**Background**

A firm that rents assembly cells to factories needs a guided pneumatic cylinder unit: a compact air-driven slide that pushes parts or serves as one axis of a pick-and-place head. Its units run two shifts, are knocked about between hires, and are re-set by whoever is on site.

**Goals**

- Stroke 50 mm, horizontal, at 30 to 300 mm/s. Each end can be shortened by 4 mm with hand tools.
- 86 N of useful push both ways at 0.5 MPa.
- Carry 3 kg level above the body; adding it lowers the load seats by at most 0.1 mm anywhere in the stroke.
- Stop softly at 1.0 MPa, full load and full speed, at an end position that doesn't shift with pressure.
- Signal both ends to a 24 V DC controller.
- Five million double strokes; sliding seals replaceable with hand tools.

**Constraints**

- Space, including travel but not free leads or air fittings: 370 × 110 × 36 mm high. Mass with leads: 1.8 kg.
- Bed: four bolts on 65 mm (along the stroke) × 68 mm, M5 from above or M6 from below; two 5 mm dowels 65 mm apart on the centre line.
- Load seats: two M6 threads 71 mm apart. One seat also takes two 7 mm centring sleeves, 24 mm apart; both take M3 bolts there, for a tool hung below. Flat tools bolt to an end face by two M4 screws 57 mm apart.
- Air: M5 connections on the body, with spare ones on the moving part; 0.15 to 1.0 MPa, proof 1.5 MPa. The machine has the valve, speed controllers and guard.
- -10 to 60 °C.
- 1,200 a year at a factory cost of about €220. The maker is a machine shop for pneumatic equipment; new tooling may cost €8,000 in all, and one fitter assembles the units.

The designer's answer:

## What the load and the air ask

The push sets the piston area. I allow 30% for seal friction and back pressure, so 86 N at 0.5 MPa needs 86 / (0.7 × 0.5) = 246 mm², both ways.

The stop is the hardest case. The 3 kg load and a moving frame of about 0.53 kg bring ½ × 3.53 × 0.3² = 0.16 J. At 1.0 MPa the air goes on pushing with 245 N, which adds 2.45 J over 10 mm of braking. The air matters far more than the mass.

## Where to put the push and the guidance

| Layout | At the brief's limits | Verdict |
|---|---|---|
| One central cylinder, two guide rods | With a 10 mm through rod, a 20 mm bore gives 82 N, so it must be 25 mm. It needs a third rod and takes the centre line from the stops | Rejected |
| Two driving rods, one end plate | With 3 kg at the plate, the rods sag 0.09 mm before any bushing play | No margin |
| Two driving through rods, a plate at each end | 245 mm², equal both ways; the load is shared by two plates | Chosen |

The body bolts to the bed. Rods, plates and a front bar move as one frame.

## A rod between two limits

Both bores are 16 mm. With 10 mm rods the area is 2 × π/4 × (16² - 10²) = 245 mm², which leaves 85.8 N after losses, 86 N when rounded. Rods of 12 mm would leave 176 mm² and 62 N.

Stiffness sets the other limit. At the end of the stroke one plate's middle hangs 91 mm beyond its bushings, the other 41 mm, and the bushings are 139 mm apart. Each rod end takes 3 × 9.81 / 4 = 7.4 N. With a 4 mm bore through the rod, I = π/64 × (10⁴ - 4⁴) = 478 mm⁴, and the sag is 7.4 × (91³/3 + 91 × 139 × 223/6) / (210,000 × 478) = 0.05 mm. An 8 mm rod with the same bore would sag 0.13 mm.

The rod's bore serves as an air passage. A 2 mm hole beside each piston joins it to one chamber, and the two rods face opposite ways. Their M5 ends are the spare ports, closed by plugs.

## The body, end by end

Each rod runs in two bought LM10UU ball bushings. At rest, the worst-loaded one carries 17.3 × (0.5 + 25/139) = 12 N. From the seat's floor outward come the seal housing's flange (6 mm), bushing (29), end play (0.2), retaining ring (1) and edge (1.8): 38 mm. Inboard lie a 12 mm port chamber and half of a 74 mm cylinder. That makes the body 174 mm long.

Each M5 port in the back face runs on through the rear chamber and the web into the front chamber. One drilling feeds both cylinders and needs no plug. The chambers are 17 mm across, so a piston seal, 16.6 mm free, passes the drilled edges untouched on its way in.

Die casting tools would exceed the tooling limit. A solid block would mean drilling two long bores from nothing. A two-hole extrusion costs one modest die.

## Stopping 2.6 J

A rubber pad would settle further as pressure rises, which moves the end position. I use a bought M10 × 1 hydraulic absorber rated at 3 J in each end of the body. A stopper on each plate presses its plunger for 10 mm, then lands on the absorber's steel nose with 0.5 mm of plunger travel left. The piston is then still 9 mm from the seal housing.

Screwing the absorber out by up to 5 mm shortens the stroke. A thin nut locks it, and a spanner fits in the 30 mm between the rods. The stopper gives another 1 mm of fine setting.

## Joining rods and plates without binding

The mean stopping force is 2.61 J / 10 mm = 261 N. Taking the peak as twice that, each rod carries 0.26 kN. At 3 N m an M8 × 0.75 nut clamps with 3 / (0.2 × 0.008) = 1.9 kN. On the rod's thinnest ring, 6.9 mm outside and 5 mm inside, that is 1,900 / 17.8 = 107 MPa.

The front rod's seat is round. The rear one is a slot with 0.1 mm of float each way, so the bushings alone set the pitch. M4 set screws take up the play. The plates' nuts lie in 17 mm recesses, which keeps the outer faces flat for tools.

## Pieces and how they are made

| Piece | Material | Process |
|---|---|---|
| Body | 6063-T6 | Extruded, machined, honed, hard anodised, polished |
| End plates | 6061-T6 | Milled from flat bar, black anodised |
| Piston rods | 100Cr6 | Turned from tube, induction hardened, ground, chromed, polished |
| Pistons | 6061-T4 | Turned, swaged onto the rods |
| Seal housings | 6061-T6 | Turned in one chucking |
| Stoppers | C45 | Turned, broached, hardened, zinc plated |
| Magnet bar | 6063-T6 | Sawn, milled, anodised |
| Switch rail | 6063-T6 | Extruded, milled, anodised |
| Rail blocks | 6061-T6 | Milled, anodised |
| Label | PET | Die cut |

The plating fixes the rod's ground size: 10 - 0.005 - 2 × 0.015 = 9.965 mm, h5. The finished rod is gauged to 10 g6.

## Sensing and leads

A magnet in the middle of the front bar passes under a fixed rail holding two bought reed switches. The gap is 1 mm, set with a feeler gauge. Each 3.4 mm lead is pressed into a 3.2 mm groove across the body's end face, which takes its pull and keeps it away from the moving frame. Air hoses go to the back face, where nothing moves.

## Assembly and service

1. Fit O-ring, piston and seal to each rod, swaging the piston in a fixture.
2. Slide both rods into the body. The next two steps are done at one end, then at the other.
3. Add housings, bushings and rings, then screw in the absorber, its nut run on from the tail.
4. Fit the plate with its stopper. With the plate run up to the body, snug its rod nuts, tighten the set screws, then the nuts. Plug the rod ends.
5. Add bar, blocks, rail and switches; stick on the label.

For new seals, the front bar and one plate come off, then the rings, bushings and housings at that end; the rods draw out with their pistons once the other plate is off too. The other end's housings come out the same way.

## Check against the brief

| Target | Verdict |
|---|---|
| Stroke 50 mm, trim 4 mm an end | Met: 50 mm; 5 mm on the absorber |
| 30 to 300 mm/s | To be tested with the machine's speed controllers |
| 86 N at 0.5 MPa | 123 N in theory; 86 N if losses stay within 30%. To be tested. At 0.15 MPa the air gives only 37 N, as much as that loss; seal friction and the absorber's spring must be measured, and reduced if they take more |
| 3 kg, 0.1 mm | The rods sag 0.05 mm by calculation; with the bushings' yield, to be tested |
| Soft, fixed stop | 2.6 J against 3 J, on a steel nose; to be tested |
| End signals, 24 V DC | Two switches fitted; switching points to be tested |
| Five million double strokes | To be tested; I expect the absorbers to wear out first. Their maker must state a life at 2.6 J; if it falls short, a longer-lived type is needed |
| Sliding seals replaceable | Met, as described above, with hexagon keys, an 11 mm socket and circlip pliers |
| 370 × 110 × 36 mm | Met: 334 × 97.5 × 32.5 mm |
| 1.8 kg | Met by estimate: 1.6 kg |
| Bed, load and air connections | Sizes and spacings met. The fit of dowels and of M5 bolts from above isn't shown: their holes need closer tolerances, then a test |
| 1.5 MPa proof | Thinnest cylinder wall 3.4 mm, beside the bolt holes: 1.5 × 8 / 3.4 = 3.5 MPa; to be tested |
| -10 to 60 °C | To be tested |
| €220, €8,000 tooling | Not costed: piece prices at 1,200 a year, the fitter's time and quotes for dies and fixtures are due before release. Extrusions keep the tooling cheap; bought bushings and plug-free drillings in the body save unit cost |

Weak spots:

- The absorbers depend on the speed controllers. At 1.0 MPa and full load they reach 3 J at about 0.55 m/s. This stays open until the buyer secures the controllers at 300 mm/s.
- The O-ring under a swaged piston can't be changed alone; rod and piston are replaced together.
- In a body 78 mm wide, the bolt pattern leaves 0.5 mm of wall between the counterbores and the sides. Knocks will dent that, so the body must become wider; the 110 mm limit leaves room.
- The bolt holes are 5.1 mm, as they are tapped M6 below. An M5 bolt has only 0.1 mm of play, so the bed's threads must be placed accurately. The body's own holes have only the general ±0.3 mm over 65 mm, which must be tightened; the bed's accuracy is still to be asked of the buyer.
- The gaps at the stoppers close in use, so the machine's guard must cover them.

design.py (build123d, millimetres) builds the pieces and their assembly, and ends with product, the parts list, where each made piece names the folder of its shop programs. Its other words: bodies: what moves as one, the first standing still; joins: how the copies of a body hold; joints: a tree, each at 0 in the pose drawn; flexible: thin and springy; stops: copies that meet at the end of a range; followers: pushed along until they touch; cables: drawn only; order: each copy with the way it comes from, and how far; show: about six seconds of the product at work; stands: false if it is held, hung or bolted down; mounted: what a wall, door or bench holds; set: formed after fitting; carries: the load of its use; yearly: how many are made in a year; spec: the ratings, loads, sizes and flows of such a product; drives: what moves each axis; tools: tool points with their payload; tolerances: datums, sizes and fits that matter, by piece. Part 1 of 2:

FILE: design.py
"""Guided pneumatic unit cylinder with two through rods: bore 16, stroke 50, ball bushings, body fixed."""

import math

from build123d import *


# ---- The axis
STROKE = 50
BORE = 16
ROD_D = 10
ROD_PITCH = 40
AXIS_Z = 17.5
FRAME_X = -1.5
ROD_Y = (-ROD_PITCH / 2, ROD_PITCH / 2)
RATED_BAR, MOST_BAR, PROOF_BAR = 5, 10, 15
PAYLOAD_KG = 3
PISTON_AREA = 2 * math.pi / 4 * (BORE**2 - ROD_D**2)

# ---- Shop standards
PITCH = {2.5: 0.45, 3: 0.5, 4: 0.7, 5: 0.8, 6: 1.0, 8: 0.75, 10: 1.0}  # M8 and M10 are fine threads
BREAK = 0.3  # chamfer on edges and on the mouths of holes
LEAD_IN = 0.5
SCREW_D, SCREW_CLEAR, SCREW_HEAD_D, SCREW_KEY = 3, 3.4, 5.5, 2.5  # the cap screws of bar, rail and blocks
DOWEL_D, DOWEL_DEPTH, DOWEL_DRILL, DOWEL_DRILL_DEPTH = 5, 6, 4.8, 7  # for ISO 2338 pins

# ---- Body
BODY_L, BODY_W = 174, 78
BODY_H = 30
BODY_R = 0.5
RELIEF_W, RELIEF_H, RELIEF_R, RELIEF_Y = 20, 4, 2, 18  # two channels leave three lands to stand on
COAT_ROOM = 0.03  # the bores are cut H7 this far over size; 25 um of hard anodising closes them by 0.025
SEAT_D, SEAT_DEPTH = 19, 38  # for an LM10UU bushing and the seal housing
CHAMBER_D, CHAMBER_DEPTH = 17, 50  # the passages open here, clear of the piston seal (16.6 free) on its way in
SEAL_LEAD, SEAL_LEAD_ANGLE = 0.4, 30  # the seals enter chamber and cylinder over these cones
CLIP_GROOVE_D, CLIP_GROOVE_W, CLIP_EDGE = 20, 1.1, 1.8  # DIN 472 for a 19 mm bore
MOUNT_X, MOUNT_Y = 32.5, 34
MOUNT_D, MOUNT_SINK_D, MOUNT_SINK_DEPTH = 5.1, 9, 5.5
MOUNT_THREAD, MOUNT_THREAD_DEPTH = 6, 12  # tapped from below
PORT_X, PORT_THREAD, PORT_THREAD_DEPTH = 41, 5, 6  # M5 x 0.8 air ports in the back face
PASSAGE_D = 4.2  # each port runs on through the web into the front bore
PASSAGE_DEPTH = BODY_W / 2 + ROD_PITCH / 2 - CHAMBER_D / 2 + 0.6
BLOCK_THREAD_DEPTH, BLOCK_DRILL_DEPTH = 6, 7.5
WAY_W, WAY_DEPTH = 3.2, 4  # a groove across each end face grips a switch lead, and keeps it from the moving frame
WAY_Z, WAY_SLOPE = 4, 45  # from its mouth, which the lead covers, it falls at this angle and passes under the bushings
LABEL_L, LABEL_W, LABEL_T, LABEL_R = 55, 33, 0.1, 0.5

# ---- Shock absorber, M10 x 1
STOP_RISE = 3  # absorbers and stoppers lie this far above the rods
ABSORBER_D, ABSORBER_PROUD, ABSORBER_STROKE = 10, 10.5, 10
ABSORBER_NOSE, ABSORBER_AF = 5, 9
ABSORBER_L, ABSORBER_THREAD_L, ABSORBER_TAIL_D = 48, 26, 8.6
ABSORBER_THREAD_DEPTH, ABSORBER_HOLE_DEPTH = 19, 39
PLUNGER_D = 3
PLUNGER_GUIDE, PLUNGER_HEAD_D, PLUNGER_HEAD_L = 8, 6, 4
PLUNGER_SPARE = 0.5  # travel that is left when the stopper lands on the nose
ABSORBER_NUT_AF, ABSORBER_NUT_H = 16, 5  # thin nut; a ring spanner passes between the rods

# ---- End plates
PLATE_T, PLATE_W, PLATE_H = 13, 84, 30
PLATE_SPAN = 258
TABLE_Y, TABLE_THREAD = 35.5, 6  # tapped holes for the load
TABLE_THREAD_DEPTH, TABLE_DRILL_DEPTH = 10, 13
BOLT_Y, BOLT_CLEAR = 12, 3.6  # M3 bolts hang a tool under a plate that overhangs the machine's bed
BOLT_SINK_D, BOLT_SINK_DEPTH, NOTCH_W = 7, 6, 8  # plate A's counterbores are H7 for 7 mm centring sleeves, which locate the load
SLEEVE_SEAT_DEPTH, SLEEVE_SEAT_DRILL = 5, 6.8
FACE_Y, FACE_RISE, FACE_THREAD = 28.5, 8, 4
SET_SCREW_D, SET_SCREW_X = 4, 3.5  # from the inner face
SET_SCREW_L = 6  # takes up the spigot's play, and keeps the rod from turning
SEAT_FLOAT = 0.1  # each way: the rear rod's seat is a slot, so that the bushings alone set the rods' pitch
SEAT_EDGE = 0.2  # a small chamfer leaves the rod's shoulder 13 mm2 to bear on
RECESS_D = 17  # for a nut and its 11 mm socket wrench; nothing stands out of the outer face
ROD_RECESS_DEPTH, STOPPER_RECESS_DEPTH = 3.5, 4.5
PIN_HOLE_D, PIN_HOLE_X, PIN_HOLE_RISE = 3, 10, 6.5
PIN_HOLE_DEPTH = 3
BAR_THREAD_DEPTH, BAR_DRILL_DEPTH = 6, 8

# ---- Stopper, M8 x 0.75
STOPPER_D, STOPPER_CHAMFER = 16, 0.7
STOPPER_HEAD = PLATE_SPAN / 2 - BODY_L / 2 - ABSORBER_PROUD - STROKE / 2  # at the full stroke it seats on the plate
HEAD_GROOVE_D, HEAD_GROOVE_W, HEAD_GROOVE_AT = 15, 1, 4
STOPPER_THREAD, STOPPER_L = 8, 19.3  # it ends just inside the plate
RELIEF_D, RELIEF_L = 6.9, 1.2  # behind the M8 threads of stoppers and rods
SOCKET_AF, SOCKET_DEPTH, SOCKET_DRILL_DEPTH = 4.1, 4, 5.5  # for a 4 mm ISO 2936 key: over the zinc it is the socket of ISO 4762
NUT_AF, NUT_H = 11, 3  # on stoppers and rods, tightened from the plate's outer side; a key through the wrench holds the stopper

# ---- Piston rod
ROD_FIT = 0.005  # over the chrome the rod is 10 g6, this far under size at its largest: the shaft for an LM10UU
ROD_CHROME = 0.015  # a side, as plated; the superfinish only smooths it
ROD_PLAY = ROD_FIT + 2 * ROD_CHROME  # ground h5 this far under size before plating
ROD_LEAD, ROD_LEAD_ANGLE = 0.25, 15  # the rod seals ride up this cone at each shoulder
ROD_L = PLATE_SPAN + 2 * PLATE_T
ROD_BORE = 4  # the rods are air passages too
ROD_THREAD_DEPTH, ROD_DRILL_DEPTH = 7, 9  # M5 x 0.8 spare ports
SPIGOT_D, SPIGOT_PLAY = 8, 0.02  # ground in one holding with the running diameter
UNDERCUT_D, UNDERCUT_L = 7.5, 1.2  # the wheel's run-out at each shoulder
END_THREAD_L = 3.8
INNER_GROOVE_D, INNER_GROOVE_W = 8.1, 1.6
SWAGE_GROOVE_D, SWAGE_FROM, SWAGE_TO = 9, 8, 10.5  # the inner flanks take the thrust; the sleeves end 0.5 short of the outer ones
AIR_HOLE_D, AIR_HOLE_AT = 2, 13

# ---- Piston
PISTON_D, PISTON_LAND, PISTON_L = 15.7, 12, 20  # the bushings carry it clear of the bore
PISTON_GROOVE_D, PISTON_GROOVE_W = 12.4, 1.9
SLEEVE_D, SWAGED_D, SWAGE_RAMP = 12, 10.9, 0.8
SLEEVE_MOUTH, SLEEVE_MOUTH_L = 10.6, 1.2  # before swaging, each sleeve opens to this to ride over the inner O-ring

# ---- Seal housing
HOUSING_PLAY = 0.04  # flange and spigot are h7 this far under size
HOUSING_FLANGE, HOUSING_SPIGOT, HOUSING_BORE = 6, 5, 10.3
HOUSING_GROOVE_D, HOUSING_GROOVE_W = 14.7, 2
ROD_SEAL_GROOVE_D, ROD_SEAL_GROOVE_W, ROD_SEAL_WALL = 13, 2.8, 1.5

# ---- Bought seals, bushings, rings and plugs
INNER_RING, HOUSING_RING = (8, 1.2), (14.5, 1.5)  # bore and cord
PISTON_SEAL_H, PISTON_SEAL_W = 2.1, 1.4
ROD_SEAL_W, ROD_SEAL_LIP, ROD_SEAL_FLARE = 2.4, 0.5, 0.15
BUSHING_L, BUSHING_GROOVES, BUSHING_GROOVE_D, BUSHING_GROOVE_W = 29, 22, 18, 1.3  # LM10UU
CLIP_T, CLIP_BAND, CLIP_LUG = 1, 2, 3.6  # DIN 472
PLUG_L, PLUG_SUNK = 5, 0.3

# ---- Magnet bar
BAR_W, BAR_H = 13, 7
BAR_DROP = 7.5  # its screws lie this far below the rods
BAR_SCREW_X, BAR_SCREW_L = 9, 12  # from the plate's inner face
BAR_NOTCH_L, BAR_NOTCH_W = 10, 5.5
BAR_HOLE_D = 3.6  # ISO 273 coarse: takes up the frame's length tolerance and the bar's growth in heat
MAGNET_L, MAGNET_W, MAGNET_H = 8, 4, 3
POCKET_L, POCKET_W, POCKET_DEPTH = 12.5, 4.2, 3.2

# ---- Switch rail, its blocks and the switches
RAIL_L, RAIL_W, RAIL_H, RAIL_WALL = 130, 8.5, 7, 1.5
RAIL_GAP = 1  # above the moving bar; set with a feeler gauge before the screws are tightened
RAIL_NOTCH_L, RAIL_SCREW_X, RAIL_SCREW_L = 8, 61, 8
LIP_L, LIP_W, LIP_H = 52, 0.8, 1
BLOCK_L, BLOCK_T, BLOCK_H = 18, 8, 13.5
BLOCK_SCREW_X, BLOCK_SCREW_Z, BLOCK_SINK_D = 52, 23.5, 6.5
BLOCK_SINK_DEPTH = 5
SWITCH_L, SWITCH_PLAY, SWITCH_CREST = 22.5, 0.3, 0.2
SWITCH_SCREW_D, SWITCH_SCREW_L, SWITCH_SCREW_X = 2.5, 5, -8.5
LAMP_D, LAMP_X = 2, 6

# ---- The switch leads, about 3 m each, in two hanks behind the body
LEAD_D, LEAD_PITCH, LEAD_BEND, FLOOR_Z = 3.4, 3.5, 12, 2
CORE_D, CORE_L, TAIL_L = 1.1, 15, 45
WAIST_X, WAIST_Y = -22, 100
# A turn: left bight (x, y, radius, layer), place in the waist (row, layer), right bight, place in the waist on the way back
RIGHT_HANK = [
    ((-76, 93, 22, 0), (3, 1), (22, 90, 12, 1), (0, 2)),
    ((-53, 87, 18, 5), (3, 4), (67, 106, 30, 5), (1, 1)),
    ((-83, 106, 19, 1), (3, 0), (69, 109, 41, 4), (0, 1)),
    ((-87, 101, 17, 3), (4, 3), (63, 159, 12, 5), (1, 2)),
    ((-86, 90, 19, 4), (3, 3), (58, 101, 15, 5), (1, 4)),
    ((-50, 98, 14, 2), (4, 2), (68, 120, 35, 3), (2, 1)),
]
LEFT_HANK = [
    ((-79, 93, 19, 1), (2, 0), (67, 131, 29, 1), (2, 2)),
    ((-77, 123, 17, 0), (4, 0), (68, 147, 35, 0), (1, 0)),
    ((-93, 113, 15, 2), (4, 1), (67, 134, 39, 1), (2, 4)),
    ((-83, 107, 14, 4), (5, 2), (68, 135, 34, 2), (2, 3)),
    ((-71, 118, 19, 3), (5, 1), (57, 162, 14, 3), (3, 2)),
    ((-91, 112, 13, 5), (4, 4), (71, 116, 26, 3), (1, 3)),
]
# A rubber band and two ties round the strands: x, y, z, half width, half height, thickness, finish
TIES = [(-22, 109, 10, 12, 9, 2.4, "#c08a3e rubber"), (-13, 116, 10, 8, 8.5, 2.8, "#a81e28 plastic"), (-1, 104, 10, 8, 8.5, 2.8, "#a81e28 plastic")]

# ---- Places that follow from the sizes
STOP_Z = AXIS_Z + STOP_RISE
SEAT_X = BODY_L / 2 - SEAT_DEPTH
ABSORBER_X = BODY_L / 2 + ABSORBER_PROUD
ROD_LEAD_L = ROD_LEAD / math.tan(math.radians(ROD_LEAD_ANGLE))
SPIGOT_L = PLATE_T - END_THREAD_L - RELIEF_L
WAY_R = AXIS_Z - WAY_Z  # the lead's groove bends about the front rod
WAY_KNEE_Y = ROD_Y[0] - WAY_R * math.tan(math.radians(WAY_SLOPE / 2))
LEAD_X = BODY_L / 2 - WAY_DEPTH + LEAD_D / 2
BAR_Y, BAR_Z = -PLATE_W / 2, AXIS_Z - BAR_DROP
RAIL_Y, RAIL_Z = -BODY_W / 2 - BLOCK_T, BAR_Z + BAR_H / 2 + RAIL_GAP
GROOVE_Y, GROOVE_W, GROOVE_H = RAIL_Y - RAIL_W / 2, RAIL_W - 2 * RAIL_WALL, RAIL_H - RAIL_WALL - LIP_H
BLOCK_X = RAIL_L / 2 - BLOCK_L / 2
SWITCH_Z = RAIL_Z + RAIL_WALL + SWITCH_PLAY
SWITCH_H = RAIL_H - RAIL_WALL - SWITCH_PLAY + SWITCH_CREST
MOUNT_HOLES = [(sx * MOUNT_X, sy * MOUNT_Y) for sx in (-1, 1) for sy in (-1, 1)]

UP, DOWN, FRONT, BACK = (0, 0, 1), (0, 0, -1), (0, -1, 0), (0, 1, 0)
ON_BASE = (Align.CENTER, Align.CENTER, Align.MIN)
HANGING = (Align.CENTER, Align.CENTER, Align.MAX)
SIDES = (-1, 1)


def mouths(facing, *points):
    """Places for holes in a face that looks along `facing`."""
    return Locations(*[Plane(origin=p, z_dir=facing).location for p in points])


def plain_hole(d, depth, edge=BREAK):
    CounterSinkHole(d / 2, d / 2 + edge, depth, 90)


def tapped_hole(d, thread_depth, drill_depth=None, edge=BREAK):
    plain_hole(d, thread_depth, edge)
    if drill_depth:
        Hole((d - PITCH[d]) / 2, drill_depth)


def dowel_hole():
    plain_hole(DOWEL_D, DOWEL_DEPTH)
    Hole(DOWEL_DRILL / 2, DOWEL_DRILL_DEPTH)


def on_slope(y):
    """A point (y, z) on the sloping part of the lead's groove."""
    return y, WAY_Z + (WAY_KNEE_Y - y) * math.tan(math.radians(WAY_SLOPE))


def half_section(*corners):
    """The sketch of a turned piece, from its corners as (diameter, z)."""
    with BuildSketch(Plane.XZ) as sketch:
        with BuildLine():
            Polyline(*[(d / 2, z) for d, z in corners], close=True)
        make_face()
    return sketch.sketch


def hexagon(across_flats, z=0):
    with BuildSketch(Plane.XY.offset(z)) as sketch:
        RegularPolygon(across_flats / 2, 6, major_radius=False)
    return sketch.sketch


# ======== Made pieces


def body_section():
    """The extrusion's outline, across and up."""
    with BuildSketch() as sketch:
        Rectangle(BODY_W, BODY_H, align=(Align.CENTER, Align.MIN))
        with Locations((-RELIEF_Y, 0), (RELIEF_Y, 0)):
            RectangleRounded(RELIEF_W, 2 * RELIEF_H, RELIEF_R, mode=Mode.SUBTRACT)
        fillet(sketch.vertices().group_by(Axis.Y)[-1], BODY_R)
    return sketch.sketch


def lead_way():
    """The groove for a switch lead, across and up."""
    reach = BODY_W / 2 + WAY_W
    with BuildSketch() as sketch:
        with BuildLine() as middle:
            FilletPolyline(on_slope(-reach), (WAY_KNEE_Y, WAY_Z), (reach, WAY_Z), radius=WAY_R)
        SlotArc(middle.wire(), WAY_W)
    return sketch.sketch


def make_body():
    end = BODY_L / 2
    cone = SEAL_LEAD / math.tan(math.radians(SEAL_LEAD_ANGLE))
    with BuildPart() as body:
        extrude(Plane.YZ * body_section(), end, both=True)
        for side in SIDES:
            outward = (side, 0, 0)
            # cylinder bores, port chambers, bushing seats and ring grooves
            with mouths(outward, *[(side * end, y, AXIS_Z) for y in ROD_Y]):
                plain_hole(SEAT_D + COAT_ROOM, SEAT_DEPTH, LEAD_IN)
                for d, start, depth in ((CHAMBER_D + COAT_ROOM, SEAT_DEPTH, CHAMBER_DEPTH), (BORE + COAT_ROOM, CHAMBER_DEPTH, end)):
                    Hole(d / 2, depth)
                    with Locations((0, 0, -start)):
                        Cone(d / 2, d / 2 + SEAL_LEAD, cone, align=HANGING, mode=Mode.SUBTRACT)
                with Locations((0, 0, -CLIP_EDGE)):
                    Cylinder(CLIP_GROOVE_D / 2, CLIP_GROOVE_W, align=HANGING, mode=Mode.SUBTRACT)
            with mouths(outward, (side * end, 0, STOP_Z)):
                tapped_hole(ABSORBER_D, ABSORBER_THREAD_DEPTH, ABSORBER_HOLE_DEPTH)
            extrude(Plane.YZ.offset(side * end) * lead_way(), WAY_DEPTH, dir=(-side, 0, 0), mode=Mode.SUBTRACT)
            # air port and cross passage
            with mouths(BACK, (side * PORT_X, BODY_W / 2, AXIS_Z)):
                tapped_hole(PORT_THREAD, PORT_THREAD_DEPTH)
                Hole(PASSAGE_D / 2, PASSAGE_DEPTH)
            with mouths(FRONT, (side * BLOCK_SCREW_X, -BODY_W / 2, BLOCK_SCREW_Z)):
                tapped_hole(SCREW_D, BLOCK_THREAD_DEPTH, BLOCK_DRILL_DEPTH)
            with mouths(DOWN, (side * MOUNT_X, 0, 0)):
                dowel_hole()
        with mouths(UP, *[(x, y, BODY_H) for x, y in MOUNT_HOLES]):
            plain_hole(MOUNT_SINK_D, MOUNT_SINK_DEPTH)
            Hole(MOUNT_D / 2, BODY_H)
        with mouths(DOWN, *[(x, y, 0) for x, y in MOUNT_HOLES]):
            tapped_hole(MOUNT_THREAD, MOUNT_THREAD_DEPTH)
    return body.part


def end_plate(side):
    """What both plates have. The origin lies on the inner face, midway between the rods; the plate reaches toward `side`."""
    inward, outward, middle = (-side, 0, 0), (side, 0, 0), side * PLATE_T / 2
    with BuildPart() as plate:
        with Locations((middle, 0, 0)):
            Box(PLATE_T, PLATE_W, PLATE_H)
        chamfer(plate.edges().filter_by(Axis.X, reverse=True), BREAK)
        # rod seats: the front one round, the rear one a slot
        with mouths(inward, (0, ROD_Y[0], 0)):
            plain_hole(SPIGOT_D, PLATE_T, SEAT_EDGE)
        with BuildSketch(Plane.YZ) as slot:
            with Locations((ROD_Y[1], 0)):
                SlotCenterToCenter(2 * SEAT_FLOAT, SPIGOT_D)
        extrude(slot.sketch, PLATE_T, dir=outward, mode=Mode.SUBTRACT)
        chamfer(plate.faces().sort_by(Axis.X)[::side][0].inner_wires().sort_by(Axis.Y)[-1].edges(), SEAT_EDGE)
        with mouths(inward, (0, 0, STOP_RISE)):
            tapped_hole(STOPPER_THREAD, PLATE_T)
        # recesses for the nuts
        with mouths(outward, *[(side * PLATE_T, y, 0) for y in ROD_Y]):
            Hole(RECESS_D / 2, ROD_RECESS_DEPTH)
        with mouths(outward, (side * PLATE_T, 0, STOP_RISE)):
            Hole(RECESS_D / 2, STOPPER_RECESS_DEPTH)
        with mouths(inward, *[(0, s * FACE_Y, FACE_RISE) for s in SIDES]):
            tapped_hole(FACE_THREAD, PLATE_T)
        with mouths(UP, *[(middle, s * TABLE_Y, PLATE_H / 2) for s in SIDES]):
            tapped_hole(TABLE_THREAD, TABLE_THREAD_DEPTH, TABLE_DRILL_DEPTH)
        with mouths(UP, *[(side * SET_SCREW_X, y, PLATE_H / 2) for y in ROD_Y]):
            tapped_hole(SET_SCREW_D, PLATE_H / 2, edge=LEAD_IN)
        with mouths(UP, *[(middle, s * BOLT_Y, PLATE_H / 2) for s in SIDES]):
            Hole(BOLT_CLEAR / 2, PLATE_H)
        with mouths(FRONT, (side * BAR_SCREW_X, -PLATE_W / 2, -BAR_DROP)):
            tapped_hole(SCREW_D, BAR_THREAD_DEPTH, BAR_DRILL_DEPTH)
        with mouths(FRONT, (side * PIN_HOLE_X, -PLATE_W / 2, PIN_HOLE_RISE)):
            Hole(PIN_HOLE_D / 2, PIN_HOLE_DEPTH)
    return plate.part


def make_end_plate_a():
    with BuildPart() as plate:
        add(end_plate(-1))
        with mouths(UP, *[(-PLATE_T / 2, s * BOLT_Y, PLATE_H / 2) for s in SIDES]):
            plain_hole(BOLT_SINK_D, SLEEVE_SEAT_DEPTH)
            Hole(SLEEVE_SEAT_DRILL / 2, BOLT_SINK_DEPTH)
    return plate.part


def make_end_plate_b():
    with BuildPart() as plate:
        add(end_plate(1))
        with Locations(*[(PLATE_T / 2, s * BOLT_Y, PLATE_H / 2) for s in SIDES]):
            Box(PLATE_T, NOTCH_W, BOLT_SINK_DEPTH, align=HANGING, mode=Mode.SUBTRACT)
    return plate.part


def make_piston_rod():
    d, spigot, shoulder, end = ROD_D - ROD_PLAY, SPIGOT_D - SPIGOT_PLAY, PLATE_SPAN / 2, ROD_L / 2
    half = [
        (INNER_GROOVE_D, INNER_GROOVE_W / 2), (d, INNER_GROOVE_W / 2),
        (d, SWAGE_FROM), (SWAGE_GROOVE_D, SWAGE_FROM), (SWAGE_GROOVE_D, SWAGE_TO), (d, SWAGE_TO),
        (d, shoulder - ROD_LEAD_L), (d - 2 * ROD_LEAD, shoulder),
        (UNDERCUT_D, shoulder), (UNDERCUT_D, shoulder + UNDERCUT_L), (spigot, shoulder + UNDERCUT_L), (spigot, shoulder + SPIGOT_L),
        (RELIEF_D, shoulder + SPIGOT_L), (RELIEF_D, end - END_THREAD_L), (SPIGOT_D, end - END_THREAD_L),
        (SPIGOT_D, end - LEAD_IN), (SPIGOT_D - 2 * LEAD_IN, end), (ROD_BORE, end),
    ]
    with BuildPart() as rod:
        revolve(half_section(*half, *[(across, -z) for across, z in reversed(half)]), Axis.Z)
        for side in SIDES:
            with mouths((0, 0, side), (0, 0, side * end)):
                tapped_hole(PORT_THREAD, ROD_THREAD_DEPTH, ROD_DRILL_DEPTH, SEAT_EDGE)
        with mouths((1, 0, 0), (d / 2, 0, AIR_HOLE_AT)):
            Hole(AIR_HOLE_D / 2, d / 2)
    return rod.part


def piston(*sleeve_end):
    """The piston, with the corners of its sleeves' ends from the outside to the bore."""
    land = PISTON_LAND / 2
    half = [
        (PISTON_GROOVE_D, PISTON_GROOVE_W / 2), (PISTON_D, PISTON_GROOVE_W / 2),
        (PISTON_D, land - LEAD_IN), (PISTON_D - 2 * LEAD_IN, land), (SLEEVE_D, land), *sleeve_end,
    ]
    with BuildPart() as part:
        revolve(half_section(*half, *[(across, -z) for across, z in reversed(half)]), Axis.Z)
    return part.part


def make_piston():
    """As swaged: the sleeves are formed over the grooves' inner edges and down to their floors, which leaves no end play."""
    end = PISTON_L / 2
    return piston((SLEEVE_D, SWAGE_FROM), (SWAGED_D, SWAGE_FROM + SWAGE_RAMP), (SWAGED_D, end), (SWAGE_GROOVE_D, end), (SWAGE_GROOVE_D, SWAGE_FROM), (ROD_D, SWAGE_FROM))


def make_seal_housing():
    """The flange stands on z = 0, and the spigot points down into the port chamber."""
    flange, spigot = SEAT_D - HOUSING_PLAY, CHAMBER_D - HOUSING_PLAY
    ring_from, ring_to = (-HOUSING_SPIGOT - HOUSING_GROOVE_W) / 2, (-HOUSING_SPIGOT + HOUSING_GROOVE_W) / 2
    seal_to = HOUSING_FLANGE - ROD_SEAL_WALL
    seal_from = seal_to - ROD_SEAL_GROOVE_W
    with BuildPart() as housing:
        revolve(half_section(
            (HOUSING_BORE, -HOUSING_SPIGOT), (spigot - 2 * LEAD_IN, -HOUSING_SPIGOT), (spigot, LEAD_IN - HOUSING_SPIGOT),
            (spigot, ring_from), (HOUSING_GROOVE_D, ring_from), (HOUSING_GROOVE_D, ring_to), (spigot, ring_to),
            (spigot, 0), (flange - 2 * BREAK, 0), (flange, BREAK), (flange, HOUSING_FLANGE - BREAK), (flange - 2 * BREAK, HOUSING_FLANGE),
            (HOUSING_BORE, HOUSING_FLANGE), (HOUSING_BORE, seal_to), (ROD_SEAL_GROOVE_D, seal_to), (ROD_SEAL_GROOVE_D, seal_from), (HOUSING_BORE, seal_from),
        ), Axis.Z)
        chamfer(housing.faces().sort_by(Axis.Z)[0].inner_wires()[0].edges(), LEAD_IN)
    return housing.part


def make_stopper():
    """The striking face lies on z = 0, the thread above it."""
    groove_to, relief_to = HEAD_GROOVE_AT + HEAD_GROOVE_W, STOPPER_HEAD + RELIEF_L
    with BuildPart() as stopper:
        revolve(half_section(
            (0, 0), (STOPPER_D - 2 * STOPPER_CHAMFER, 0), (STOPPER_D, STOPPER_CHAMFER),
            (STOPPER_D, HEAD_GROOVE_AT), (HEAD_GROOVE_D, HEAD_GROOVE_AT), (HEAD_GROOVE_D, groove_to), (STOPPER_D, groove_to),
            (STOPPER_D, STOPPER_HEAD - BREAK), (STOPPER_D - 2 * BREAK, STOPPER_HEAD),
            (RELIEF_D, STOPPER_HEAD), (RELIEF_D, relief_to), (STOPPER_THREAD, relief_to),
            (STOPPER_THREAD, STOPPER_L - LEAD_IN), (STOPPER_THREAD - 2 * LEAD_IN, STOPPER_L), (0, STOPPER_L),
        ), Axis.Z)
        with Locations((0, 0, STOPPER_L)):
            Hole(SOCKET_AF / 2, SOCKET_DRILL_DEPTH)
        extrude(hexagon(SOCKET_AF, STOPPER_L), -SOCKET_DEPTH, mode=Mode.SUBTRACT)
    return stopper.part


def make_magnet_bar():
    """The origin is the middle of the face that lies on the plates."""
    with BuildPart() as bar:
        Box(ROD_L, BAR_W, BAR_H, align=(Align.CENTER, Align.MAX, Align.CENTER))
        with Locations(*[(s * (ROD_L - BAR_NOTCH_L) / 2, BAR_NOTCH_W / 2 - BAR_W, 0) for s in SIDES]):
            Box(BAR_NOTCH_L, BAR_NOTCH_W, BAR_H, mode=Mode.SUBTRACT)
        with mouths(FRONT, *[(s * (PLATE_SPAN / 2 + BAR_SCREW_X), BAR_NOTCH_W - BAR_W, 0) for s in SIDES]):
            Hole(BAR_HOLE_D / 2, BAR_W)
        with BuildSketch(Plane.XY.offset(BAR_H / 2)):
            with Locations((0, GROOVE_Y - BAR_Y)):
                SlotOverall(POCKET_L, POCKET_W)
        extrude(amount=-POCKET_DEPTH, mode=Mode.SUBTRACT)
    return bar.part


def rail_section():
    """The extrusion's outline, across and up: a channel with two lips."""
    with BuildSketch() as sketch:
        Rectangle(RAIL_W, RAIL_H, align=(Align.CENTER, Align.MIN))
        with Locations((0, RAIL_WALL)):
            Rectangle(GROOVE_W, GROOVE_H, align=(Align.CENTER, Align.MIN), mode=Mode.SUBTRACT)
            Rectangle(GROOVE_W - 2 * LIP_W, RAIL_H, align=(Align.CENTER, Align.MIN), mode=Mode.SUBTRACT)
    return sketch.sketch


def make_switch_rail():
    """The origin is the middle of the underside."""
    with BuildPart() as rail:
        extrude(Plane.YZ * rail_section(), RAIL_L / 2, both=True)
        # outside the lips the switches drop in
        with BuildSketch(Plane.XY.offset(RAIL_H)):
            with Locations(*[(s * (LIP_L + RAIL_L) / 2, 0) for s in SIDES]):
                SlotOverall(RAIL_L, GROOVE_W)
        extrude(amount=-LIP_H, mode=Mode.SUBTRACT)
        # the back wall runs on as an ear at each end
        with Locations(*[(s * (RAIL_L - RAIL_NOTCH_L) / 2, -RAIL_WALL / 2, 0) for s in SIDES]):
            Box(RAIL_NOTCH_L, RAIL_W - RAIL_WALL, RAIL_H, align=ON_BASE, mode=Mode.SUBTRACT)
        with mouths(FRONT, *[(s * RAIL_SCREW_X, GROOVE_W / 2, RAIL_H / 2) for s in SIDES]):
            Hole(SCREW_CLEAR / 2, RAIL_WALL)
    return rail.part


def make_right_rail_block():
    """The origin is the middle of the lower edge that lies on the body."""
    with BuildPart() as block:
        Box(BLOCK_L, BLOCK_T, BLOCK_H, align=(Align.CENTER, Align.MAX, Align.MIN))
        with mouths(FRONT, (BLOCK_SCREW_X - BLOCK_X, -BLOCK_T, BLOCK_SCREW_Z - RAIL_Z)):
            CounterBoreHole(SCREW_CLEAR / 2, BLOCK_SINK_D / 2, BLOCK_SINK_DEPTH, BLOCK_T)
        with mouths(FRONT, (RAIL_SCREW_X - BLOCK_X, -BLOCK_T, RAIL_H / 2)):
            tapped_hole(SCREW_D, BLOCK_T)
    return block.part


def make_left_rail_block():
    with BuildPart() as block:
        add(make_right_rail_block())
        mirror(about=Plane.YZ, mode=Mode.REPLACE)
    return block.part


def make_label():
    with BuildPart() as label:
        with BuildSketch():
            RectangleRounded(LABEL_L, LABEL_W, LABEL_R)
        extrude(amount=LABEL_T)
    return label.part


# ======== Bought pieces


def make_ball_bushing():
    with BuildPart() as bushing:
        Cylinder(SEAT_D / 2, BUSHING_L, align=ON_BASE)
        chamfer(bushing.edges().filter_by(GeomType.CIRCLE), LEAD_IN)
        with BuildSketch(Plane.XZ):
            with Locations(*[(SEAT_D / 2, (BUSHING_L + s * (BUSHING_GROOVES - BUSHING_GROOVE_W)) / 2) for s in SIDES]):
                Rectangle(SEAT_D - BUSHING_GROOVE_D, BUSHING_GROOVE_W)
        revolve(axis=Axis.Z, mode=Mode.SUBTRACT)
        Hole(ROD_D / 2)
    return bushing.part


def o_ring(bore, cord):
    with BuildPart() as ring:
        Torus((bore + cord) / 2, cord / 2)
    return ring.part


def make_inner_o_ring():
    return o_ring(*INNER_RING)


def make_housing_o_ring():
    return o_ring(*HOUSING_RING)


def make_piston_seal():
    """Waisted section, at its free size."""
    lobe = PISTON_SEAL_W / 2
    with BuildPart() as seal:
        with BuildSketch(Plane.XZ):
            with Locations((PISTON_GROOVE_D / 2 + lobe, 0), (PISTON_GROOVE_D / 2 + PISTON_SEAL_H - lobe, 0)):
                Circle(lobe)
        revolve(axis=Axis.Z)
    return seal.part


def make_rod_seal():
    """U-cup at its free size: the heel on z = 0, the lips down toward the pressure."""
    inner, outer = ROD_D - 2 * ROD_SEAL_FLARE, ROD_SEAL_GROOVE_D + 2 * ROD_SEAL_FLARE
    with BuildPart() as seal:
        revolve(half_section(
            (ROD_D, 0), (ROD_SEAL_GROOVE_D, 0), (outer, -ROD_SEAL_W), (outer - 2 * ROD_SEAL_LIP, -ROD_SEAL_W),
            ((inner + outer) / 2, -ROD_SEAL_W / 2), (inner + 2 * ROD_SEAL_LIP, -ROD_SEAL_W), (inner, -ROD_SEAL_W),
        ), Axis.Z)
    return seal.part


def make_bore_retaining_ring():
    r, eye = CLIP_GROOVE_D / 2, CLIP_LUG / 2
    spread = math.degrees(math.asin(1.4 * eye / (r - eye)))
    with BuildPart() as ring:
        with BuildSketch():
            Circle(r)
            Circle(r - CLIP_BAND, mode=Mode.SUBTRACT)
            with BuildLine():
                Polyline((0, 0), *[(CLIP_GROOVE_D, s * CLIP_GROOVE_D * math.tan(math.radians(spread))) for s in SIDES], close=True)
            make_face(mode=Mode.SUBTRACT)
            with PolarLocations(r - eye - 0.1, 2, -spread, 2 * spread, endpoint=True):
                Circle(eye)
                Circle(eye / 2.2, mode=Mode.SUBTRACT)
        extrude(amount=CLIP_T)
    return ring.part


def make_absorber_case():
    """The nose, on which the stopper lands, lies on z = 0."""
    with BuildPart() as case:
        Cylinder(ABSORBER_D / 2, ABSORBER_NOSE, align=HANGING)
        chamfer(case.edges().sort_by(Axis.Z)[-1], LEAD_IN)
        extrude(hexagon(ABSORBER_AF), -ABSORBER_NOSE, mode=Mode.INTERSECT)
        with Locations((0, 0, -ABSORBER_NOSE)):
            Cylinder(ABSORBER_D / 2, ABSORBER_THREAD_L - ABSORBER_NOSE, align=HANGING)
            Cylinder(ABSORBER_TAIL_D / 2, ABSORBER_L - ABSORBER_NOSE, align=HANGING)
        Hole(PLUNGER_D / 2 + 0.03, PLUNGER_GUIDE)
        with Locations((0, 0, -PLUNGER_GUIDE)):
            Cylinder(PLUNGER_HEAD_D / 2 + 0.03, PLUNGER_HEAD_L + ABSORBER_STROKE + PLUNGER_SPARE, align=HANGING, mode=Mode.SUBTRACT)
    return case.part


def make_absorber_plunger():
    with BuildPart() as plunger:
        with Locations((0, 0, -PLUNGER_GUIDE)):
            Cylinder(PLUNGER_D / 2, PLUNGER_GUIDE + ABSORBER_STROKE, align=ON_BASE)
            Cylinder(PLUNGER_HEAD_D / 2, PLUNGER_HEAD_L, align=HANGING)
        chamfer(plunger.edges().sort_by(Axis.Z)[-1], BREAK)
    return plunger.part


def hexagon_head(across_flats, height):
    """A hexagon on z = 0 with its corners turned off at 30 degrees."""
    corners = across_flats / math.cos(math.radians(30)) + 0.1
    bevel = (corners - across_flats) / 2 * math.tan(math.radians(30))
    with BuildPart() as head:
        extrude(hexagon(across_flats), height)
        revolve(half_section((0, 0), (across_flats - 0.1, 0), (corners, bevel), (corners, height - bevel), (across_flats - 0.1, height), (0, height)), Axis.Z, mode=Mode.INTERSECT)
    return head.part


def hexagon_nut(d, across_flats, height):
    with BuildPart() as nut:
        add(hexagon_head(across_flats, height))
        Hole(d / 2)
    return nut.part


def make_absorber_nut():
    return hexagon_nut(ABSORBER_D, ABSORBER_NUT_AF, ABSORBER_NUT_H)


def make_stopper_nut():
    return hexagon_nut(STOPPER_THREAD, NUT_AF, NUT_H)


def make_rod_nut():
    return hexagon_nut(SPIGOT_D, NUT_AF, NUT_H)


def cap_screw(length):
    """ISO 4762."""
    with BuildPart() as screw:
        Cylinder(SCREW_HEAD_D / 2, SCREW_D, align=ON_BASE)
        Cylinder(SCREW_D / 2, length, align=HANGING)
        ends = screw.edges().filter_by(GeomType.CIRCLE).sort_by(Axis.Z)
        chamfer([ends[0], ends[-1]], BREAK)
        extrude(hexagon(SCREW_KEY, SCREW_D), -0.55 * SCREW_D, mode=Mode.SUBTRACT)
    return screw.part


def set_screw(length, d):
    """ISO 4026."""
    with BuildPart() as screw:
        Cylinder(d / 2, length, align=HANGING)
        chamfer(screw.edges().sort_by(Axis.Z)[0], 0.12 * d)
        extrude(hexagon(d / 2), -0.55 * d, mode=Mode.SUBTRACT)
    return screw.part


def make_bar_screw():
    return cap_screw(BAR_SCREW_L)


def make_rail_screw():
    return cap_screw(RAIL_SCREW_L)


def make_rod_set_screw():
    return set_screw(SET_SCREW_L, SET_SCREW_D)


def make_port_plug():
    return set_screw(PLUG_L, PORT_THREAD)


def make_switch_screw():
    return set_screw(SWITCH_SCREW_L, SWITCH_SCREW_D)


def make_magnet():
    with BuildPart() as magnet:
        Box(MAGNET_L, MAGNET_W, MAGNET_H, align=ON_BASE)
    return magnet.part


def make_reed_switch():
    """The reed lies over the origin, and the lead leaves toward +x."""
    with BuildPart() as switch:
        Box(SWITCH_L, GROOVE_W - SWITCH_PLAY, GROOVE_H - SWITCH_PLAY, align=ON_BASE)
        Box(SWITCH_L, GROOVE_W - 2 * LIP_W - SWITCH_PLAY, SWITCH_H, align=ON_BASE)
        with Locations((SWITCH_SCREW_X, 0, 0)):
            Hole(SWITCH_SCREW_D / 2)
        with Locations((LAMP_X, 0, SWITCH_H)):
            Cylinder(LAMP_D / 2, SWITCH_CREST, align=ON_BASE)
    return switch.part


# ======== Assembly


def along(side, x, y, z=AXIS_Z, turn=0):
    """A place whose z axis points along the rods, toward `side`."""
    return Location((x, y, z), (0, side * 90, turn))


def from_front(x, y, z):
    return Location((x, y, z), (90, 0, 0))

ROD_ENDS = [(side, y) for side in SIDES for y in ROD_Y]
ROD_WAYS = list(zip(SIDES, ROD_Y))  # the rods' air holes open into opposite chambers

if __name__ == "__main__":
    piston_rod, swaged_piston, piston_seal, inner_o_ring = make_piston_rod(), make_piston(), make_piston_seal(), make_inner_o_ring()
    seal_housing, housing_o_ring, rod_seal = make_seal_housing(), make_housing_o_ring(), make_rod_seal()
    ball_bushing, bore_ring = make_ball_bushing(), make_bore_retaining_ring()
    absorber_case, absorber_plunger, absorber_nut = make_absorber_case(), make_absorber_plunger(), make_absorber_nut()
    stopper, stopper_nut, rod_nut, port_plug = make_stopper(), make_stopper_nut(), make_rod_nut(), make_port_plug()
    bar_screw, rail_screw, rod_set_screw = make_bar_screw(), make_rail_screw(), make_rod_set_screw()
    reed_switch, switch_screw = make_reed_switch(), make_switch_screw()
    assembly = Compound(children=[
        Location((0, 0, 0)) * make_body(),  # Body-1
        Location((0, 0, BODY_H)) * make_label(),  # Label-1
        *[along(s, s * SEAT_X, y) * seal_housing for s, y in ROD_ENDS],  # Seal housing
        *[along(s, s * (SEAT_X - HOUSING_SPIGOT / 2), y) * housing_o_ring for s, y in ROD_ENDS],  # Housing O-ring
        *[along(s, s * (SEAT_X + HOUSING_FLANGE - ROD_SEAL_WALL), y) * rod_seal for s, y in ROD_ENDS],  # Rod seal
        *[along(s, s * (SEAT_X + HOUSING_FLANGE), y) * ball_bushing for s, y in ROD_ENDS],  # Ball bushing
        *[along(s, s * (BODY_L / 2 - CLIP_EDGE - CLIP_T), y) * bore_ring for s, y in ROD_ENDS],  # Bore retaining ring
        *[along(s, s * ABSORBER_X, 0, STOP_Z, 30) * absorber_case for s in SIDES],  # Absorber case
        *[along(s, s * ABSORBER_X, 0, STOP_Z) * absorber_plunger for s in SIDES],  # Absorber plunger
        *[along(s, s * BODY_L / 2, 0, STOP_Z, 30) * absorber_nut for s in SIDES],  # Absorber nut
        *[along(s, FRAME_X, y) * piston_rod for s, y in ROD_WAYS],  # Piston rod
        *[along(1, FRAME_X, y) * inner_o_ring for y in ROD_Y],  # Inner O-ring
        *[along(1, FRAME_X, y) * swaged_piston for y in ROD_Y],  # Piston
        *[along(1, FRAME_X, y) * piston_seal for y in ROD_Y],  # Piston seal
        Location((FRAME_X - PLATE_SPAN / 2, 0, AXIS_Z)) * make_end_plate_a(),  # End plate A-1
        Location((FRAME_X + PLATE_SPAN / 2, 0, AXIS_Z)) * make_end_plate_b(),  # End plate B-1
        *[along(s, FRAME_X + s * (ROD_L / 2 - ROD_RECESS_DEPTH), y) * rod_nut for s, y in ROD_ENDS],  # Rod nut
        *[Location((FRAME_X + s * (PLATE_SPAN / 2 + SET_SCREW_X), y, AXIS_Z + (SPIGOT_D - SPIGOT_PLAY) / 2 + SET_SCREW_L)) * rod_set_screw for s, y in ROD_ENDS],  # Rod set screw
        *[along(s, FRAME_X + s * (ROD_L / 2 - PLUG_SUNK), y) * port_plug for s, y in ROD_ENDS],  # Port plug
        *[along(s, FRAME_X + s * (PLATE_SPAN / 2 - STOPPER_HEAD), 0, STOP_Z) * stopper for s in SIDES],  # Stopper
        *[along(s, FRAME_X + s * (ROD_L / 2 - STOPPER_RECESS_DEPTH), 0, STOP_Z) * stopper_nut for s in SIDES],  # Stopper nut
        Location((FRAME_X, BAR_Y, BAR_Z)) * make_magnet_bar(),  # Magnet bar-1
        Location((FRAME_X, GROOVE_Y, BAR_Z + BAR_H / 2 - POCKET_DEPTH)) * make_magnet(),  # Magnet-1
        *[from_front(FRAME_X + s * (PLATE_SPAN / 2 + BAR_SCREW_X), BAR_Y - BAR_W + BAR_NOTCH_W, BAR_Z) * bar_screw for s in SIDES],  # Bar screw
        Location((-BLOCK_X, -BODY_W / 2, RAIL_Z)) * make_left_rail_block(),  # Left rail block-1
        Location((BLOCK_X, -BODY_W / 2, RAIL_Z)) * make_right_rail_block(),  # Right rail block-1
        *[from_front(s * BLOCK_SCREW_X, RAIL_Y + BLOCK_SINK_DEPTH, BLOCK_SCREW_Z) * rail_screw for s in SIDES],  # Rail screw
        Location((0, GROOVE_Y, RAIL_Z)) * make_switch_rail(),  # Switch rail-1
        *[from_front(s * RAIL_SCREW_X, RAIL_Y - RAIL_WALL, RAIL_Z + RAIL_H / 2) * rail_screw for s in SIDES],  # Rail screw
        *[Location((s * STROKE / 2, GROOVE_Y, SWITCH_Z), (0, 0, 90 - s * 90)) * reed_switch for s in SIDES],  # Reed switch
        *[Location((s * (STROKE / 2 + SWITCH_SCREW_X), GROOVE_Y, RAIL_Z + RAIL_WALL + SWITCH_SCREW_L)) * switch_screw for s in SIDES],  # Switch screw
    ])


def copies(name, *numbers):
    return [f"{name}-{n}" for n in numbers]


def put(names, way, travel):
    return {"put": names, "from": list(way), "travel": travel}


def thread(male, d, start, end):
    return {"male": male, "d": d, "pitch": PITCH[d], "from": list(start), "to": list(end)}


def rod_group(n):
    """The swaging fixture sets the piston off the rod's shoulder; some of each groove then shows beyond its sleeves."""
    return {"group": f"rod {n}", "steps": [
        {"put": [f"Piston rod-{n}"]},
        *[put([f"{name}-{n}"], (1, 0, 0), ROD_L / 2 + PISTON_L) for name in ("Inner O-ring", "Piston", "Piston seal")],
    ]}


def housing_group(n, side):
    return {"group": f"housing {n}", "steps": [
        {"put": [f"Seal housing-{n}"]},
        put([f"Rod seal-{n}"], (side, 0, 0), 10),
        put([f"Housing O-ring-{n}"], (-side, 0, 0), 10),
    ]}


def end_steps(side, n, ends, plate):
    """All that goes in from one end of the body."""
    way = (side, 0, 0)
    return [
        *[housing_group(k, side) for k in ends],
        *[put([f"@housing {k}"], way, 105) for k in ends],
        put(copies("Ball bushing", *ends), way, 95),
        put(copies("Bore retaining ring", *ends), way, 65),
        # the nose has no thread, so the nut runs on from the tail; it is locked once the absorber is set
        {"group": f"absorber {n}", "steps": [{"put": [f"Absorber case-{n}", f"Absorber plunger-{n}"]}, put([f"Absorber nut-{n}"], (-side, 0, 0), ABSORBER_L)]},
        put([f"@absorber {n}"], way, 45),
        {"group": plate, "steps": [{"put": [f"{plate}-1"]}, put([f"Stopper-{n}"], (-side, 0, 0), 20), put([f"Stopper nut-{n}"], way, 10)]},
        put([f"@{plate}"], way, 25),
        # with this plate run up to the body, the nuts are set snug, then the set screws, then the nuts tight
        put(copies("Rod nut", *ends), way, 10),
        put(copies("Rod set screw", *ends), UP, 15),
        put(copies("Port plug", *ends), way, 10),
    ]


def in_waist(row, layer):
    return [WAIST_X, WAIST_Y + row * LEAD_PITCH, FLOOR_Z + layer * LEAD_PITCH]


def bight(start, circle, end):
    """Points and directions clockwise round the circle, between its tangents from start and to end."""
    x, y, r, layer = circle
    first, last = [math.atan2(p[1] - y, p[0] - x) + s * math.acos(r / math.hypot(p[0] - x, p[1] - y)) for s, p in zip(SIDES, (start, end))]
    sweep = (first - last) % math.tau
    steps = math.ceil(math.degrees(sweep) / 70)
    angles = [first - sweep * k / steps for k in range(steps + 1)]
    return [([x + r * math.cos(a), y + r * math.sin(a), FLOOR_Z + layer * LEAD_PITCH], [math.sin(a), -math.cos(a), 0]) for a in angles]


def switch_lead(side, approach, hank):
    """From the switch past the rail's screw, through the groove in the body's end and into its hank; then the two cores."""
    slope, front = math.radians(WAY_SLOPE), RAIL_Y - LEAD_PITCH / 2
    down = [0, math.cos(slope), -math.sin(slope)]
    way = [
        ([side * (STROKE + SWITCH_L) / 2, GROOVE_Y, SWITCH_Z + GROOVE_H / 2], [side, 0, 0]),
        ([side * (BLOCK_SCREW_X - 2), GROOVE_Y + 0.5, RAIL_Z + RAIL_H + 0.5], [side, 0.15, 0.35]),
        ([side * RAIL_SCREW_X, front - 0.5, RAIL_Z + RAIL_H + LEAD_PITCH], [side, 0.1, 0.3]),
        ([side * (LEAD_X - LEAD_BEND), *on_slope(front)], [side, 0, 0]),
        ([side * LEAD_X, *on_slope(front + LEAD_BEND * math.cos(slope))], down),
        ([side * LEAD_X, *on_slope(ROD_Y[0] - WAY_R * math.sin(slope))], down),
        ([side * LEAD_X, ROD_Y[0], WAY_Z], [0, 1, 0]),
        ([side * LEAD_X, BODY_W / 2, WAY_Z], [0, 1, 0]),
        *approach,
    ]
    for left, out, right, back in hank:
        way += [*bight(way[-1][0], left, in_waist(*out)), (in_waist(*out), [1, 0, 0])]
        way += [*bight(in_waist(*out), right, in_waist(*back)), (in_waist(*back), [-1, 0, 0])]
    x, y, z = way[-1][0]
    way.append(([x - TAIL_L, y, z], [-1, 0, 0]))
    cores = [
        cable(CORE_D, finish, [([x - TAIL_L, y + s * CORE_D / 2, z], [-1, 0, 0]), ([x - TAIL_L - CORE_L, y + s * CORE_D, z], [-1, 0, 0])])
        for s, finish in zip(SIDES, ("brown plastic", "blue plastic"))
    ]
    return [cable(LEAD_D, "#8e8d88 plastic", way), *cores]


def tie(x, y, z, wide, high, d, finish):
    angles = [math.radians(a) for a in range(-90, 271, 90)]
    return cable(d, finish, [([x, y + wide * math.cos(a), z + high * math.sin(a)], [0, -math.sin(a), math.cos(a)]) for a in angles])


def cable(d, finish, way):
    return {"d": d, "finish": finish, "through": [["body", point, direction] for point, direction in way]}


BEHIND_BODY = [([x, BODY_W / 2 + LEAD_BEND, FLOOR_Z], [-1, 0, 0]) for x in (LEAD_X - LEAD_BEND, -MOUNT_X)]
# At 300 mm/s frame and payload bring an absorber 0.16 J; over its stroke the air adds 1.23 J at 0.5 MPa, 2.45 J at 1.0 MPa.
ABSORBER = "hydraulic shock absorber M10x1, stroke 10, 3 J, with return spring"
SWITCH = "reed switch T0H, two-wire, 12/24 V DC 5-50 mA, with lamp and 3 m lead"
NUT = {"bought": f"thin hexagon nut M{SPIGOT_D}x{PITCH[SPIGOT_D]}, {NUT_AF} across flats, {NUT_H} high, thread lock", "material": "steel C45", "finish": "zinc steel",
       "threads": [thread(False, SPIGOT_D, (0, 0, 0), (0, 0, NUT_H))]}
BLACK, SATIN, DARK = "blackened steel", "#b9b7b2 anodised aluminium", "#17181c anodised aluminium"

product = {
    "name": "Guided pneumatic unit cylinder, twin rod, bore 16, stroke 50",
    "yearly": 1200,
    "pieces": {
        "Body": {"folder": "body", "material": "aluminium 6063-T6", "finish": SATIN,
                 "threads": [thread(False, ABSORBER_D, (s * BODY_L / 2, 0, STOP_Z), (s * (BODY_L / 2 - ABSORBER_THREAD_DEPTH), 0, STOP_Z)) for s in SIDES]},
        "End plate A": {"folder": "end_plate_a", "material": "aluminium 6061-T6", "finish": DARK,
                        "threads": [thread(False, STOPPER_THREAD, (0, 0, STOP_RISE), (STOPPER_RECESS_DEPTH - PLATE_T, 0, STOP_RISE))]},
        "End plate B": {"folder": "end_plate_b", "material": "aluminium 6061-T6", "finish": DARK,
                        "threads": [thread(False, STOPPER_THREAD, (0, 0, STOP_RISE), (PLATE_T - STOPPER_RECESS_DEPTH, 0, STOP_RISE))]},
        "Piston rod": {"folder": "piston_rod", "material": "bearing steel 100Cr6", "finish": "chrome",
                       "threads": [thread(male, d, (0, 0, s * ROD_L / 2), (0, 0, s * (ROD_L / 2 - length)))
                                   for s in SIDES for male, d, length in ((False, PORT_THREAD, ROD_THREAD_DEPTH), (True, SPIGOT_D, END_THREAD_L))]},
        "Piston": {"folder": "piston", "material": "aluminium 6061-T4", "finish": "aluminium", "set": True},
        "Seal housing": {"folder": "seal_housing", "material": "aluminium 6061-T6", "finish": "aluminium"},
        "Stopper": {"folder": "stopper", "material": "steel C45", "finish": "zinc steel",
                    "threads": [thread(True, STOPPER_THREAD, (0, 0, STOPPER_L), (0, 0, STOPPER_HEAD + RELIEF_L))]},
        "Magnet bar": {"folder": "magnet_bar", "material": "aluminium 6063-T6", "finish": SATIN},
        "Switch rail": {"folder": "switch_rail", "material": "aluminium 6063-T6", "finish": SATIN},
        "Left rail block": {"folder": "left_rail_block", "material": "aluminium 6061-T6", "finish": SATIN},
        "Right rail block": {"folder": "right_rail_block", "material": "aluminium 6061-T6", "finish": SATIN},
        "Label": {"folder": "label", "material": "PET", "finish": "#d5d9df plastic"},
        "Ball bushing": {"bought": "linear ball bushing LM10UU 10x19x29", "material": "bearing steel 100Cr6", "finish": "steel", "grams": 30},
        "Piston seal": {"bought": "double-acting waisted piston seal 16x12.4x1.4, NBR", "material": "rubber NBR", "finish": "black rubber"},
        "Rod seal": {"bought": "U-cup rod lip seal 10x13x2.4, NBR", "material": "rubber NBR", "finish": "black rubber"},
        "Inner O-ring": {"bought": "ORING {}x{}".format(*INNER_RING), "material": "rubber NBR"},
        "Housing O-ring": {"bought": "ORING {}x{}".format(*HOUSING_RING), "material": "rubber NBR"},
        "Bore retaining ring": {"bought": "circlip DIN 472 19x1", "material": "spring steel", "finish": BLACK, "flexible": True},
        "Absorber case": {"bought": ABSORBER, "material": "steel C45", "finish": "nickel", "grams": 20,
                          "threads": [thread(True, ABSORBER_D, (0, 0, -ABSORBER_NOSE), (0, 0, -ABSORBER_THREAD_L))]},
        "Absorber plunger": {"bought": ABSORBER, "material": "stainless steel 420", "finish": "chrome", "grams": 2},
        "Absorber nut": {"bought": f"ISO4035 M{ABSORBER_D}x1", "finish": "zinc steel"},
        "Stopper nut": NUT,
        "Rod nut": NUT,
        "Port plug": {"bought": f"ISO4026 M{PORT_THREAD}x{PLUG_L}, precoated with thread sealant", "finish": BLACK},
        "Magnet": {"bought": "neodymium block magnet 8x4x3, poles at its ends", "material": "neodymium", "finish": "nickel", "grams": 0.7},
        "Reed switch": {"bought": SWITCH, "material": "PBT-GF30", "finish": "#2b2c2a plastic", "grams": 1,  # its lead weighs about 48 g more
                        "threads": [thread(False, SWITCH_SCREW_D, (SWITCH_SCREW_X, 0, 0), (SWITCH_SCREW_X, 0, SWITCH_H))]},
        "Switch screw": {"bought": f"ISO4026 M{SWITCH_SCREW_D}x{SWITCH_SCREW_L}", "finish": BLACK},
        "Rod set screw": {"bought": f"ISO4026 M{SET_SCREW_D}x{SET_SCREW_L}, thread lock", "finish": BLACK},
        "Bar screw": {"bought": f"ISO4762 M{SCREW_D}x{BAR_SCREW_L}, thread lock", "finish": BLACK},
        "Rail screw": {"bought": f"ISO4762 M{SCREW_D}x{RAIL_SCREW_L}, thread lock", "finish": BLACK},
    },
    "bodies": {
        "body": ["Body-1"],
        "frame": [
            "End plate A-1", "End plate B-1", "Magnet bar-1", "Magnet-1",
            *[c for name in ("Piston rod", "Piston", "Piston seal", "Inner O-ring", "Stopper", "Stopper nut", "Bar screw") for c in copies(name, 1, 2)],
            *[c for name in ("Rod nut", "Rod set screw", "Port plug") for c in copies(name, 1, 2, 3, 4)],
        ],
        "left plunger": ["Absorber plunger-1"],
        "right plunger": ["Absorber plunger-2"],
    },
    "joins": [
        # the pistons' sleeves are swaged into the rods' grooves
        ["Piston-1", "Piston rod-1", "crimp"],
        ["Piston-2", "Piston rod-2", "crimp"],
        ["Magnet-1", "Magnet bar-1", "glue"],
        ["Label-1", "Body-1", "glue"],  # the film is self-adhesive
    ],
    # Each end of the stroke is set on the stopper's thread (1 mm in) or the absorber's (5 mm out), and locked by its nut;
    # these settings are drawn locked at the full stroke, and have no joints
    "joints": [
        {"name": "stroke", "type": "slide", "on": "body", "moves": "frame", "at": [0, ROD_Y[0], AXIS_Z], "axis": [1, 0, 0], "range": [-STROKE / 2 - FRAME_X, STROKE / 2 - FRAME_X]},
        {"name": "left absorber", "type": "slide", "on": "body", "moves": "left plunger", "at": [-ABSORBER_X, 0, STOP_Z], "axis": [1, 0, 0], "range": [0, ABSORBER_STROKE]},
        {"name": "right absorber", "type": "slide", "on": "body", "moves": "right plunger", "at": [ABSORBER_X, 0, STOP_Z], "axis": [-1, 0, 0], "range": [0, ABSORBER_STROKE]},
    ],
    "stops": [
        {"joint": "stroke", "at": STROKE / 2 - FRAME_X, "between": ["Stopper-1", "Absorber case-1"]},
        {"joint": "stroke", "at": -STROKE / 2 - FRAME_X, "between": ["Stopper-2", "Absorber case-2"]},
    ],
    "followers": [
        {"joint": "left absorber", "between": ["Absorber plunger-1", "Stopper-1"], "toward": -1},
        {"joint": "right absorber", "between": ["Absorber plunger-2", "Stopper-2"], "toward": -1},
    ],
    "drives": [{"joint": "stroke", "by": ["Body-1", "Piston-1"], "rated": round(PISTON_AREA * RATED_BAR / 10), "peak": round(PISTON_AREA * MOST_BAR / 10), "speed": 300, "brake": False}],
    "tools": [{"on": "End plate B-1", "at": [FRAME_X + (PLATE_SPAN + PLATE_T) / 2, 0, AXIS_Z + PLATE_H / 2], "payload_kg": PAYLOAD_KG}],
    # Air: 0.15 to 1.0 MPa from the machine's five-port valve, through a meter-out speed controller at each M5 port, set to
    # 30 to 300 mm/s. The machine's stop valve dumps both sides, and its soft-start valve fills them slowly again.
    # 24 V DC, 5 to 50 mA, from the controller: left switch on its first input by the left lead, right switch on its
    # second by the right lead; the brown core goes to the input, the blue one to 0 V.
    "cables": [*switch_lead(-1, [], LEFT_HANK), *switch_lead(1, BEHIND_BODY, RIGHT_HANK), *[tie(*t) for t in TIES]],
    "order": [
        {"put": ["Body-1"]},
        rod_group(1), put(["@rod 1"], (1, 0, 0), 235),
        rod_group(2), put(["@rod 2"], (1, 0, 0), 235),
        *end_steps(-1, 1, (1, 2), "End plate A"),
        *end_steps(1, 2, (3, 4), "End plate B"),
        {"group": "bar", "steps": [{"put": ["Magnet bar-1"]}, put(["Magnet-1"], UP, 10)]},
        put(["@bar"], FRONT, 20),
        put(copies("Bar screw", 1, 2), FRONT, 25),
        put(["Left rail block-1", "Right rail block-1"], FRONT, 20),
        put(copies("Rail screw", 1, 2), FRONT, 20),
        put(["Switch rail-1"], FRONT, 20),
        put(copies("Rail screw", 3, 4), FRONT, 20),
        {"put": ["Reed switch-1"], "path": [[-16, 0, 0], [0, 0, 15]]},
        {"put": ["Reed switch-2"], "path": [[16, 0, 0], [0, 0, 15]]},
        put(copies("Switch screw", 1, 2), UP, 10),
        put(["Label-1"], UP, 10),
    ],
    "show": [
        {"move": {"stroke": STROKE / 2 - FRAME_X}, "seconds": 1},
        {"move": {"stroke": -STROKE / 2 - FRAME_X}, "seconds": 1.3},
        {"move": {"stroke": STROKE / 2 - FRAME_X}, "seconds": 1.3},
        {"move": {"stroke": -STROKE / 2 - FRAME_X}, "seconds": 1.3},
        {"move": {"stroke": 0}, "seconds": 1},
    ],
    # This is the body-fixed type: the plates run 2.5 clear of the bed, and the load on them 2.5 clear of the body.
    "mounted": ["Body-1"],  # by the machine's own bolts: four M5 from above, or four M6 from below
    "stands": False,  # it is built into a machine, whose guard covers the closing gaps at the stoppers
    "tolerances": {
        "Body": {"general": "ISO 2768-mK", "datums": [[0, 0, 0], [0, ROD_Y[0], AXIS_Z]], "features": [
            # sizes before anodising; over the coat the cylinders are 16 H8
            *[{"at": [0, y, AXIS_Z + (BORE + COAT_ROOM) / 2], "size": "H7", "position": 0.03, "ra": 0.2} for y in ROD_Y],
            *[{"at": [s * (SEAT_X - HOUSING_SPIGOT / 2), y, AXIS_Z], "size": "H7", "position": 0.03, "ra": 0.8} for s, y in ROD_ENDS],
            *[{"at": [s * (BODY_L - SEAT_DEPTH) / 2, y, AXIS_Z], "size": "H7", "position": 0.03, "ra": 0.8} for s, y in ROD_ENDS],
            # the seat's floor and the ring's flank, which set the 0.2 end play of housing and bushing
            *[{"at": [s * SEAT_X, y, AXIS_Z + SEAT_D / 2 - BREAK], "place": 0.05} for s, y in ROD_ENDS],
            *[{"at": [s * (BODY_L / 2 - CLIP_EDGE), y, AXIS_Z + (SEAT_D + CLIP_GROOVE_D) / 4], "place": 0.05} for s, y in ROD_ENDS],
        ]},
        **{name: {"general": "ISO 2768-mK", "datums": [[0, 0, -BAR_DROP], [s * SPIGOT_L, ROD_Y[0], 0]], "features": [
            {"at": [s * SPIGOT_L, ROD_Y[0], 0], "size": "H7"},
            *[{"at": [s * SPIGOT_L, ROD_Y[1] + k * (SPIGOT_D / 2 + SEAT_FLOAT), 0], "size": "H7", "position": 0.03} for k in SIDES],
            {"at": [s * BAR_SCREW_X, SCREW_D - PLATE_W / 2, -BAR_DROP], "position": 0.1},
            *[{"at": [-PLATE_T / 2, k * BOLT_Y, (PLATE_H - SLEEVE_SEAT_DEPTH) / 2], "size": "H7", "position": 0.05} for k in SIDES if s < 0],
        ]} for s, name in zip(SIDES, ("End plate A", "End plate B"))},
